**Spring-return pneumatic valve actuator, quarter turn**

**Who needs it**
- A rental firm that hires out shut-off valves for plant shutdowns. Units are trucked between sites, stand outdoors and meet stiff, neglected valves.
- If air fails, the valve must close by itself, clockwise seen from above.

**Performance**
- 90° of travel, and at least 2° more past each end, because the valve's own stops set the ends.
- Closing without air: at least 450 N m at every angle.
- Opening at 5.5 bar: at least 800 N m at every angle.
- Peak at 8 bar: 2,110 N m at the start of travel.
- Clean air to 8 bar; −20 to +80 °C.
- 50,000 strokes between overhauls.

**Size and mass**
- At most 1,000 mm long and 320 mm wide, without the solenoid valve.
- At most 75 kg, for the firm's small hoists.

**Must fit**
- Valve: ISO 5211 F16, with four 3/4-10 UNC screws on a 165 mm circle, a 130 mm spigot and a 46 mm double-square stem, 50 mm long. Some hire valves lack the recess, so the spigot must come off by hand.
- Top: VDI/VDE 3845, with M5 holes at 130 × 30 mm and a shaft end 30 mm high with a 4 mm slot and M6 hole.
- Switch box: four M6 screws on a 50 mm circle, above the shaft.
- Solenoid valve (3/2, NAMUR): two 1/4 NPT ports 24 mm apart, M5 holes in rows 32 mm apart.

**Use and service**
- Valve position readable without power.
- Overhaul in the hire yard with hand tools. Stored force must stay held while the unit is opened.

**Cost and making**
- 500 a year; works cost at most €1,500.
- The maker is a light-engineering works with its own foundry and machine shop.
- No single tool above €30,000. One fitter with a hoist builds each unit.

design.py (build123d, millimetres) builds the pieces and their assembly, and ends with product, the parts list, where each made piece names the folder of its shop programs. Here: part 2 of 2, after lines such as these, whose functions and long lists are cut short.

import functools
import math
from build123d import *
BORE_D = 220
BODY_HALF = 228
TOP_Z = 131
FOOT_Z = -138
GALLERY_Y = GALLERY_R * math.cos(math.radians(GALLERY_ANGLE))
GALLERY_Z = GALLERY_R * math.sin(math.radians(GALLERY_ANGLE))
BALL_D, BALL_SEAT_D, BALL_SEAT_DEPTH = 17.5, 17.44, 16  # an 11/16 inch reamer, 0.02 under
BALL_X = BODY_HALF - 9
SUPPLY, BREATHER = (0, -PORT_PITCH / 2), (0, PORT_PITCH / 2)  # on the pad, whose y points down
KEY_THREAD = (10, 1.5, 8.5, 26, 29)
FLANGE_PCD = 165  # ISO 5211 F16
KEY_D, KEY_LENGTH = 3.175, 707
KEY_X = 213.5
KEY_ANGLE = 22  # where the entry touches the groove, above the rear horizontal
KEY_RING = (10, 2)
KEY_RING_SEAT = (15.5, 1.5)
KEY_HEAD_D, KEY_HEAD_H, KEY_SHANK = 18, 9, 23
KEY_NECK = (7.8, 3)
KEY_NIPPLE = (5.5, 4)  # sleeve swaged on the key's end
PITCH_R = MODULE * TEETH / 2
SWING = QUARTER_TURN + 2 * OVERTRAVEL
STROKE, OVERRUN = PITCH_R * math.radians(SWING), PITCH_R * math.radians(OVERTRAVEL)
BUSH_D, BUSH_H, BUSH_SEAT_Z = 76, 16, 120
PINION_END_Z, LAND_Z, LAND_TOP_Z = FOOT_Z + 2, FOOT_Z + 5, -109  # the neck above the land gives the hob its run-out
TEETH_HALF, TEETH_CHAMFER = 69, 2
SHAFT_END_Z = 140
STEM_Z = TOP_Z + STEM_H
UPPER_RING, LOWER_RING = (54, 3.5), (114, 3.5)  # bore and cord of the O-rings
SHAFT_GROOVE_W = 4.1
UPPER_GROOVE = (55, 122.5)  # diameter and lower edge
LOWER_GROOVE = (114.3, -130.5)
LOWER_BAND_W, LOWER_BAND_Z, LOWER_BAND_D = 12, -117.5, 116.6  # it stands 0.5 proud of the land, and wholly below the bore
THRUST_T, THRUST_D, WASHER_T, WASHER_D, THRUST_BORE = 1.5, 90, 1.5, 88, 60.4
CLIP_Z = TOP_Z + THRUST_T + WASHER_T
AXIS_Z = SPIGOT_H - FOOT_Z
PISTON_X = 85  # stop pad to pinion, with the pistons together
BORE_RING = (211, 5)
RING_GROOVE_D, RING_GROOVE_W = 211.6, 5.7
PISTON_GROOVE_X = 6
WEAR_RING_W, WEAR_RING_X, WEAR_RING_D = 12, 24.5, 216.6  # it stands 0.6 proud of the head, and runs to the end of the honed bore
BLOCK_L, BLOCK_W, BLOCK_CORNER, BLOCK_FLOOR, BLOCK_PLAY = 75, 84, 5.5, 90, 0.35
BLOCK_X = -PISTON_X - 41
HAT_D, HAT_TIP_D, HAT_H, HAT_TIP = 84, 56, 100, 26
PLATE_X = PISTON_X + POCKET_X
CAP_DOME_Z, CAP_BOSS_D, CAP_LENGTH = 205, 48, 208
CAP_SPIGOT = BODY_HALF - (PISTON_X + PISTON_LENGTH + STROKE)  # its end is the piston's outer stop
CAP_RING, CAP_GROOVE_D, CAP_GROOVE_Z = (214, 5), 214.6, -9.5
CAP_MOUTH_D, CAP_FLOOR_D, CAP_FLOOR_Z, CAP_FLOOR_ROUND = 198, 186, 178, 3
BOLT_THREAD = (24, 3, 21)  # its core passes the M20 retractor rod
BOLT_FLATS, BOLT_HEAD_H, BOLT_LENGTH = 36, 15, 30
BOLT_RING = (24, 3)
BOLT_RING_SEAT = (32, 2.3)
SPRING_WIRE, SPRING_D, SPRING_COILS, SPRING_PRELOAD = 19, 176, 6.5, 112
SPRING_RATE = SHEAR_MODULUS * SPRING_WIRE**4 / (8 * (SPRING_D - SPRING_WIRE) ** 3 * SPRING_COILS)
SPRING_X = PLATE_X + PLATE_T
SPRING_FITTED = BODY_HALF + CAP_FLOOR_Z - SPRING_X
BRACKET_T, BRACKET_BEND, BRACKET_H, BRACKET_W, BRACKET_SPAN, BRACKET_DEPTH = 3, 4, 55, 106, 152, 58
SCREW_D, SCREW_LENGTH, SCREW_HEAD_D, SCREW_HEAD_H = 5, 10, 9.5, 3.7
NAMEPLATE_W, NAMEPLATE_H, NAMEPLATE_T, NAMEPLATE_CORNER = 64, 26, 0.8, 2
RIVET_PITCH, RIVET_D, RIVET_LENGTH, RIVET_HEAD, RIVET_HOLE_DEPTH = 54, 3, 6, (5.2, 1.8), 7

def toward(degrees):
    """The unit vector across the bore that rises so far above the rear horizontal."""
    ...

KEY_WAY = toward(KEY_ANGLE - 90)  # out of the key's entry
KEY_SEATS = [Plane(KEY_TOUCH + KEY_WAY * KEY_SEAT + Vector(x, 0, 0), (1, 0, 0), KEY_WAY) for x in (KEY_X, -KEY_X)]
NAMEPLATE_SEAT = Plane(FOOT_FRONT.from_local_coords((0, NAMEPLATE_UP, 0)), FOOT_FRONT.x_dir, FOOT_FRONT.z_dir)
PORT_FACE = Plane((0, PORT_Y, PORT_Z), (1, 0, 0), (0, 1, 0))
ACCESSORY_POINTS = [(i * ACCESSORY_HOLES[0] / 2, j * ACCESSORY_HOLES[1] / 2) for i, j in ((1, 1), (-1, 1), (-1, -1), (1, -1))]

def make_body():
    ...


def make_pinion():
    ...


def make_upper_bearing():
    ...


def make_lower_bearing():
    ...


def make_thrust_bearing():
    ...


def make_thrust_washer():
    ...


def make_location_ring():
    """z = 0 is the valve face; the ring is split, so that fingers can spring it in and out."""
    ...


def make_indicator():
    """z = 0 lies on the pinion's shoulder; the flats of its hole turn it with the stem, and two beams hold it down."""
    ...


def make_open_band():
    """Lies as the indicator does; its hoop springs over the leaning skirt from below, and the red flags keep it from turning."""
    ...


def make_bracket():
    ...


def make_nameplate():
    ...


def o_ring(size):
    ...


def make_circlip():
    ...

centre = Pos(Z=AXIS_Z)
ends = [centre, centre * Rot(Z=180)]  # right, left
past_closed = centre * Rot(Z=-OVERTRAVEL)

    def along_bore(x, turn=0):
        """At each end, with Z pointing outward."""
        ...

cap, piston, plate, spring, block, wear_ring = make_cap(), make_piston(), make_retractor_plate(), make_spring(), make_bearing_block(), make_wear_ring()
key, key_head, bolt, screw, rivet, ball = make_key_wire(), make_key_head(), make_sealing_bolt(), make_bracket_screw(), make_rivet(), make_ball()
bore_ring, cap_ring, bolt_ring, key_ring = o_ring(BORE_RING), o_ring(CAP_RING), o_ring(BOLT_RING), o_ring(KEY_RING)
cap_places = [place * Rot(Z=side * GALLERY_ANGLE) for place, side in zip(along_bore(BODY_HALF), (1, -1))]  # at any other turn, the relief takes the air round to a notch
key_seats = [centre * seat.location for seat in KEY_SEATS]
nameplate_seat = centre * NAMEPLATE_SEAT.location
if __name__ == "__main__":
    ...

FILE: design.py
    assembly = Compound(children=[
        centre * make_body(),  # Body-1
        *[place * cap for place in cap_places],  # Cap
        *[place * cap_ring for place in along_bore(BODY_HALF + CAP_GROOVE_Z + RING_GROOVE_W / 2)],  # Cap O-ring
        *[place * bolt for place in along_bore(BODY_HALF + CAP_LENGTH)],  # Sealing bolt
        *[place * bolt_ring for place in along_bore(BODY_HALF + CAP_LENGTH - BOLT_RING_SEAT[1] / 2)],  # Sealing bolt O-ring
        *[centre * Plane((x, 0, 0), toward(KEY_ANGLE), (1, 0, 0)).location * key for x in (KEY_X, -KEY_X)],  # Key wire
        *[seat * key_head for seat in key_seats],  # Key head
        *[seat * Pos(Z=-KEY_RING_SEAT[1] / 2) * key_ring for seat in key_seats],  # Key O-ring
        *[centre * Pos(x, GALLERY_Y, GALLERY_Z) * ball for x in (BALL_X, -BALL_X)],  # Gallery ball
        *[end * Pos(X=PISTON_X) * piston for end in ends],  # Piston
        *[place * bore_ring for place in along_bore(PISTON_X + PISTON_GROOVE_X + RING_GROOVE_W / 2)],  # Piston O-ring
        *[place * wear_ring for place in along_bore(PISTON_X + WEAR_RING_X, 180)],  # Wear ring
        *[end * Pos(PISTON_X + BLOCK_X, -BLOCK_FLOOR) * Rot(X=90) * block for end in ends],  # Bearing block
        *[place * plate for place in along_bore(PLATE_X)],  # Retractor plate
        *[place * spring for place in along_bore(SPRING_X)],  # Spring
        past_closed * make_pinion(),  # Pinion-1
        centre * Pos(Z=BUSH_SEAT_Z - BUSH_H) * make_upper_bearing(),  # Upper bearing-1
        centre * Pos(Z=LOWER_BAND_Z) * make_lower_bearing(),  # Lower bearing-1
        centre * Pos(Z=UPPER_GROOVE[1] + SHAFT_GROOVE_W / 2) * o_ring(UPPER_RING),  # Upper pinion O-ring-1
        centre * Pos(Z=LOWER_GROOVE[1] + SHAFT_GROOVE_W / 2) * o_ring(LOWER_RING),  # Lower pinion O-ring-1
        centre * Pos(Z=TOP_Z) * make_thrust_bearing(),  # Thrust bearing-1
        centre * Pos(Z=TOP_Z + THRUST_T) * make_thrust_washer(),  # Thrust washer-1
        centre * Pos(Z=CLIP_Z) * Rot(Z=90) * make_circlip(),  # Circlip-1
        past_closed * Pos(Z=SHAFT_END_Z) * make_indicator(),  # Indicator-1
        past_closed * Pos(Z=SHAFT_END_Z) * make_open_band(),  # Open band-1
        centre * Pos(Z=FOOT_Z) * make_location_ring(),  # Location ring-1
        centre * Pos(Z=TOP_Z) * make_bracket(),  # Bracket-1
        *[centre * Pos(x, y, TOP_Z + BRACKET_T) * screw for x, y in ACCESSORY_POINTS],  # Bracket screw
        nameplate_seat * make_nameplate(),  # Nameplate-1
        *[nameplate_seat * Pos(x, 0, NAMEPLATE_T) * rivet for x in (RIVET_PITCH / 2, -RIVET_PITCH / 2)],  # Nameplate rivet
    ])

    def ring_of(size):
        return {"bought": f"ORING {size[0]}x{size[1]}", "material": "rubber NBR"}

    def thread_of(thread, start, way, length=None, male=False):
        return {"male": male, "d": thread[0], "pitch": thread[1], "from": list(start), "to": list(Vector(start) + Vector(way) * (length or thread[3]))}

    def in_port(port):
        return list(PORT_FACE.from_local_coords((*port, -3)) + Vector(0, 0, AXIS_Z))

    def both(*names):
        return [f"{name}-{k}" for name in names for k in (1, 2)]

    YELLOW = "#fdb913 paint"
    SIDES = ((1, 1, "right"), (2, -1, "left"))
    USUAL_BAR, MOST_BAR, EFFICIENCY, STROKE_SECONDS = 5.5, 8, 0.9, 2.5

    def thrust(bar, travel):
        """What one piston gives to its rack, in N, after its spring and friction."""
        return round(EFFICIENCY * (bar / 10 * math.pi * BORE_D**2 / 4 - SPRING_RATE * (SPRING_PRELOAD + travel)), -2)

    def piston_steps(k, side):
        return [{"group": f"piston {k}", "steps": [
            {"put": [f"Piston-{k}"]},
            {"put": [f"Piston O-ring-{k}"], "from": [side, 0, 0], "travel": 40},
            {"put": [f"Wear ring-{k}"], "from": [side, 0, 0], "travel": 30},
            {"put": [f"Bearing block-{k}"], "from": [0, -side, 0], "travel": 30}]},
            {"put": [f"@piston {k}"], "from": [side, 0, 0], "travel": BODY_HALF + PISTON_X + 10}]

    def end_steps(k, side):
        out, mouth = {"from": [side, 0, 0]}, {"from": [-side, 0, 0]}
        return [
            {"group": f"cap {k}", "steps": [
                {"put": [f"Cap-{k}"]},
                {"put": [f"Cap O-ring-{k}"], **mouth, "travel": 40},
                {"put": [f"Spring-{k}"], **mouth, "travel": CAP_LENGTH + CAP_SPIGOT},
                {"put": [f"Retractor plate-{k}"], **mouth, "travel": HAT_H}]},
            {"put": [f"@cap {k}"], **out, "travel": BODY_HALF - PLATE_X + 10},
            # The head, with its O-ring, is hooked on the key's nipple while that still stands out, and takes it home; here they come after it
            {"put": [f"Key wire-{k}"], "in_place": "threaded"},
            {"put": [f"Key O-ring-{k}"], "from": list(KEY_WAY), "travel": 30},
            {"put": [f"Key head-{k}"], "from": list(KEY_WAY), "travel": 2 * KEY_SHANK},
            {"put": [f"Sealing bolt O-ring-{k}"], **out, "travel": 20},
            {"put": [f"Sealing bolt-{k}"], **out, "travel": 2 * BOLT_LENGTH}]

    UP, DOWN = {"from": [0, 0, 1]}, {"from": [0, 0, -1]}
    product = {
        "name": "Spring-return pneumatic quarter-turn valve actuator",
        "yearly": 500,
        "pieces": {
            "Body": {"folder": "body", "material": "aluminium A356", "finish": YELLOW, "inside": "aluminium",
                     "threads": [thread_of(KEY_THREAD, seat.origin, -KEY_WAY) for seat in KEY_SEATS]},
            "Cap": {"folder": "cap", "material": "aluminium A356", "finish": YELLOW},
            "Piston": {"folder": "piston", "material": "aluminium A356", "finish": "aluminium"},
            "Retractor plate": {"folder": "retractor_plate", "material": "aluminium A356", "finish": "aluminium"},
            "Spring": {"folder": "spring", "material": "spring steel", "finish": "#6b4226 paint"},
            "Pinion": {"folder": "pinion", "material": "alloy steel 42CrMo4", "finish": "#6f6e68 zinc steel"},
            "Upper bearing": {"folder": "upper_bearing", "material": "acetal (POM)", "finish": "black plastic"},
            "Lower bearing": {"folder": "lower_bearing", "material": "acetal (POM)", "finish": "black plastic", "flexible": True},
            "Wear ring": {"folder": "wear_ring", "material": "acetal (POM)", "finish": "black plastic", "flexible": True},
            "Bearing block": {"folder": "bearing_block", "material": "acetal (POM)", "finish": "black plastic"},
            "Thrust bearing": {"folder": "thrust_bearing", "material": "acetal (POM)", "finish": "black plastic"},
            "Thrust washer": {"folder": "thrust_washer", "material": "stainless steel 304", "finish": "stainless steel"},
            "Location ring": {"folder": "location_ring", "material": "acetal (POM)", "finish": "black plastic"},
            "Indicator": {"folder": "indicator", "material": "PA6", "finish": "#c1121f plastic"},
            "Open band": {"folder": "open_band", "material": "PA6", "finish": "#ffd100 plastic"},
            "Key head": {"folder": "key_head", "material": "PA6", "finish": "black plastic",
                         "threads": [thread_of(KEY_THREAD, (0, 0, -KEY_NECK[1]), (0, 0, -1), KEY_SHANK - KEY_NECK[1], True)]},
            "Bracket": {"folder": "bracket", "material": "stainless steel 304", "finish": "stainless steel"},
            "Nameplate": {"folder": "nameplate", "material": "stainless steel 304", "finish": "stainless steel"},
            "Key wire": {"bought": f"close-wound stainless flexible shaft core {KEY_D} x {KEY_LENGTH}, with swaged end sleeve {KEY_NIPPLE[0]} x {KEY_NIPPLE[1]}",
                         "material": "stainless steel 304", "finish": "stainless steel", "grams": 36, "flexible": True},
            "Piston O-ring": ring_of(BORE_RING),
            "Cap O-ring": ring_of(CAP_RING),
            "Upper pinion O-ring": ring_of(UPPER_RING),
            "Lower pinion O-ring": ring_of(LOWER_RING),
            "Key O-ring": ring_of(KEY_RING),
            "Sealing bolt O-ring": ring_of(BOLT_RING),
            "Sealing bolt": {"bought": f"ISO4017 M{BOLT_THREAD[0]}x{BOLT_LENGTH}", "finish": "zinc steel"},
            "Bracket screw": {"bought": f"ISO7045 M{SCREW_D}x{SCREW_LENGTH}", "finish": "stainless steel"},
            "Gallery ball": {"bought": f"BALL {BALL_D}", "material": "stainless steel 420", "finish": "stainless steel"},
            "Circlip": {"bought": "shaft circlip DIN 471 60 x 2, groove 57 x 2.15", "material": "spring steel", "finish": "blackened spring steel", "grams": 13.3, "flexible": True},
            "Nameplate rivet": {"bought": f"round head grooved pin ISO 8746 {RIVET_D} x {RIVET_LENGTH}", "material": "stainless steel", "finish": "stainless steel", "grams": 0.5},
        },
        "bodies": {
            "housing": ["Body-1"],
            "pinion": ["Pinion-1", "Lower bearing-1", "Upper pinion O-ring-1", "Lower pinion O-ring-1", "Thrust washer-1", "Circlip-1", "Indicator-1", "Open band-1"],
            **{f"{name} piston": [f"{piece}-{k}" for piece in ("Piston", "Piston O-ring", "Wear ring", "Bearing block", "Retractor plate")] for k, _, name in SIDES},
        },
        "joins": [
            ["Upper bearing-1", "Body-1", "press"],  # a light fit against turning; the seat's floor and the pinion's shoulder shut it in
            *[[f"Bearing block-{k}", f"Piston-{k}", "press"] for k, _, _ in SIDES],
            ["Location ring-1", "Body-1", "snap"],
            ["Indicator-1", "Pinion-1", "snap"],
            ["Open band-1", "Indicator-1", "snap"],
            *[[copy, "Body-1", "press"] for copy in both("Gallery ball", "Nameplate rivet")],
        ],
        "joints": [
            # 0 is 3 degrees past closed, and the range ends 3 degrees past open
            {"name": "output", "type": "hinge", "on": "housing", "moves": "pinion", "at": [0, 0, AXIS_Z], "axis": [0, 0, 1], "range": [0, SWING]},
            *[{"name": f"{name} stroke", "type": "slide", "on": "housing", "moves": f"{name} piston", "at": [side * PISTON_X, 0, AXIS_Z], "axis": [side, 0, 0], "range": [0, STROKE]}
              for _, side, name in SIDES],
        ],
        # The racks drive the pinion; the couples are written from the pinion, so that one angle sets both pistons
        "couples": [{"follows": f"{name} stroke", "drive": "output", "ratio": STROKE / SWING, "between": [f"Piston-{k}", "Pinion-1"]} for k, _, name in SIDES],
        "stops": [
            *[{"joint": f"{name} stroke", "at": 0, "between": [f"Piston-{k}", f"Piston-{3 - k}"]} for k, _, name in SIDES],
            *[{"joint": f"{name} stroke", "at": STROKE, "between": [f"Piston-{k}", f"Cap-{k}"]} for k, _, name in SIDES],
        ],
        "springs": [{"copy": f"Spring-{k}", "from": [f"{name} piston", [side * SPRING_X, 0, AXIS_Z]], "to": ["housing", [side * (SPRING_X + SPRING_FITTED), 0, AXIS_Z]]} for k, side, name in SIDES],
        # Supply: air at 5.5 to 8 bar, from a 3/2 valve on the rear pad to the centre chamber. The other port lets both spring chambers breathe;
        # a NAMUR valve of the usual kind refills them with its own exhaust, so that they draw no outside air.
        # Venting is the stop: the springs close the valve. There is no electric part, and so no cable.
        # Greased, from closed to open, air at 5.5 bar gives 1280 to 940 N m, and the springs return with 865 to 520 N m. A valve is sized to the least of these.
        # Rated: the end of the air stroke at 5.5 bar. Peak: its start at 8 bar, 2110 N m from both pistons.
        # One chamber moves both pistons, so the two drives are one axis
        "drives": [{"joint": f"{name} stroke", "by": ["Body-1", f"Piston-{k}"], "rated": thrust(USUAL_BAR, STROKE), "peak": thrust(MOST_BAR, 0),
                    "speed": round(STROKE / STROKE_SECONDS), "brake": False} for k, _, name in SIDES],
        # The socket carries no weight: its load is the valve's torque, which stands under loads
        "tools": [{"on": "Pinion-1", "at": [0, 0, AXIS_Z + PINION_END_Z], "payload_kg": 0}],
        # Bore, seats, teeth, bearings, wear rings, blocks, O-rings and keys are greased as they go in: lithium grease NLGI 2, -30 to 120 C
        "order": [
            {"put": ["Body-1"]},
            *[{"put": [f"Gallery ball-{k}"], "from": [side, 0, 0], "travel": 30} for k, side, _ in SIDES],
            {"put": ["Nameplate-1"], "from": list(NAMEPLATE_SEAT.z_dir), "travel": 60},
            {"put": both("Nameplate rivet"), "from": list(NAMEPLATE_SEAT.z_dir), "travel": 60},
            {"group": "pinion", "steps": [
                {"put": ["Pinion-1"]},
                {"put": ["Upper bearing-1"], **UP, "travel": 70},
                {"put": ["Upper pinion O-ring-1"], **UP, "travel": 50},
                {"put": ["Lower bearing-1"], **DOWN, "travel": 40},
                {"put": ["Lower pinion O-ring-1"], **DOWN, "travel": 20}]},
            {"put": ["@pinion"], **DOWN, "travel": STEM_Z - FOOT_Z + 10},
            {"put": ["Thrust bearing-1"], **UP, "travel": 40},
            {"put": ["Thrust washer-1"], **UP, "travel": 40},
            {"put": ["Circlip-1"], **UP, "travel": 40},
            # Both racks meet the pinion together, and turning it draws them in; here one follows the other
            *piston_steps(1, 1), *piston_steps(2, -1),
            # Cap, spring and plate are stacked upright on the bench and drawn together by the M20 retractor rod, a tool, which stays until the key is in
            *end_steps(1, 1), *end_steps(2, -1),
            {"put": ["Location ring-1"], **DOWN, "travel": 20},
            {"group": "indicator", "steps": [
                {"put": ["Indicator-1"]},
                {"put": ["Open band-1"], **DOWN, "travel": 40}]},
            {"put": ["@indicator"], **UP, "travel": 40},
            {"put": ["Bracket-1"], **UP, "travel": 60},
            {"put": [f"Bracket screw-{k}" for k in (1, 2, 3, 4)], **UP, "travel": 70},  # with thread locker
        ],
        "show": [{"move": {"output": SWING}, "seconds": STROKE_SECONDS}, {"move": {"output": SWING}, "seconds": 1}, {"move": {"output": 0}, "seconds": STROKE_SECONDS}],
        "spec": {
            "grams": 67000,
            "loads": [{"in": "Body-1", "bar": MOST_BAR}, {"joint": "output", "newton_metres": round(2 * thrust(MOST_BAR, 0) * PITCH_R / 1000, -1)}],
            "mates": [["Body-1", f"PCD {FLANGE_PCD}"], ["Body-1", "1/4 NPT"], ["Pinion-1", "M6"]],
            "flows": [
                {"of": "air", "bar": MOST_BAR, "in": in_port(SUPPLY), "out": [0, PITCH_R, AXIS_Z + TEETH_HALF + 10], "bore": 6},
                *[{"of": "air", "bar": 1, "in": in_port(BREATHER), "out": [side * (BODY_HALF + CAP_FLOOR_Z / 2), 0, AXIS_Z], "bore": 5} for _, side, _ in SIDES],
            ],
        },
    }
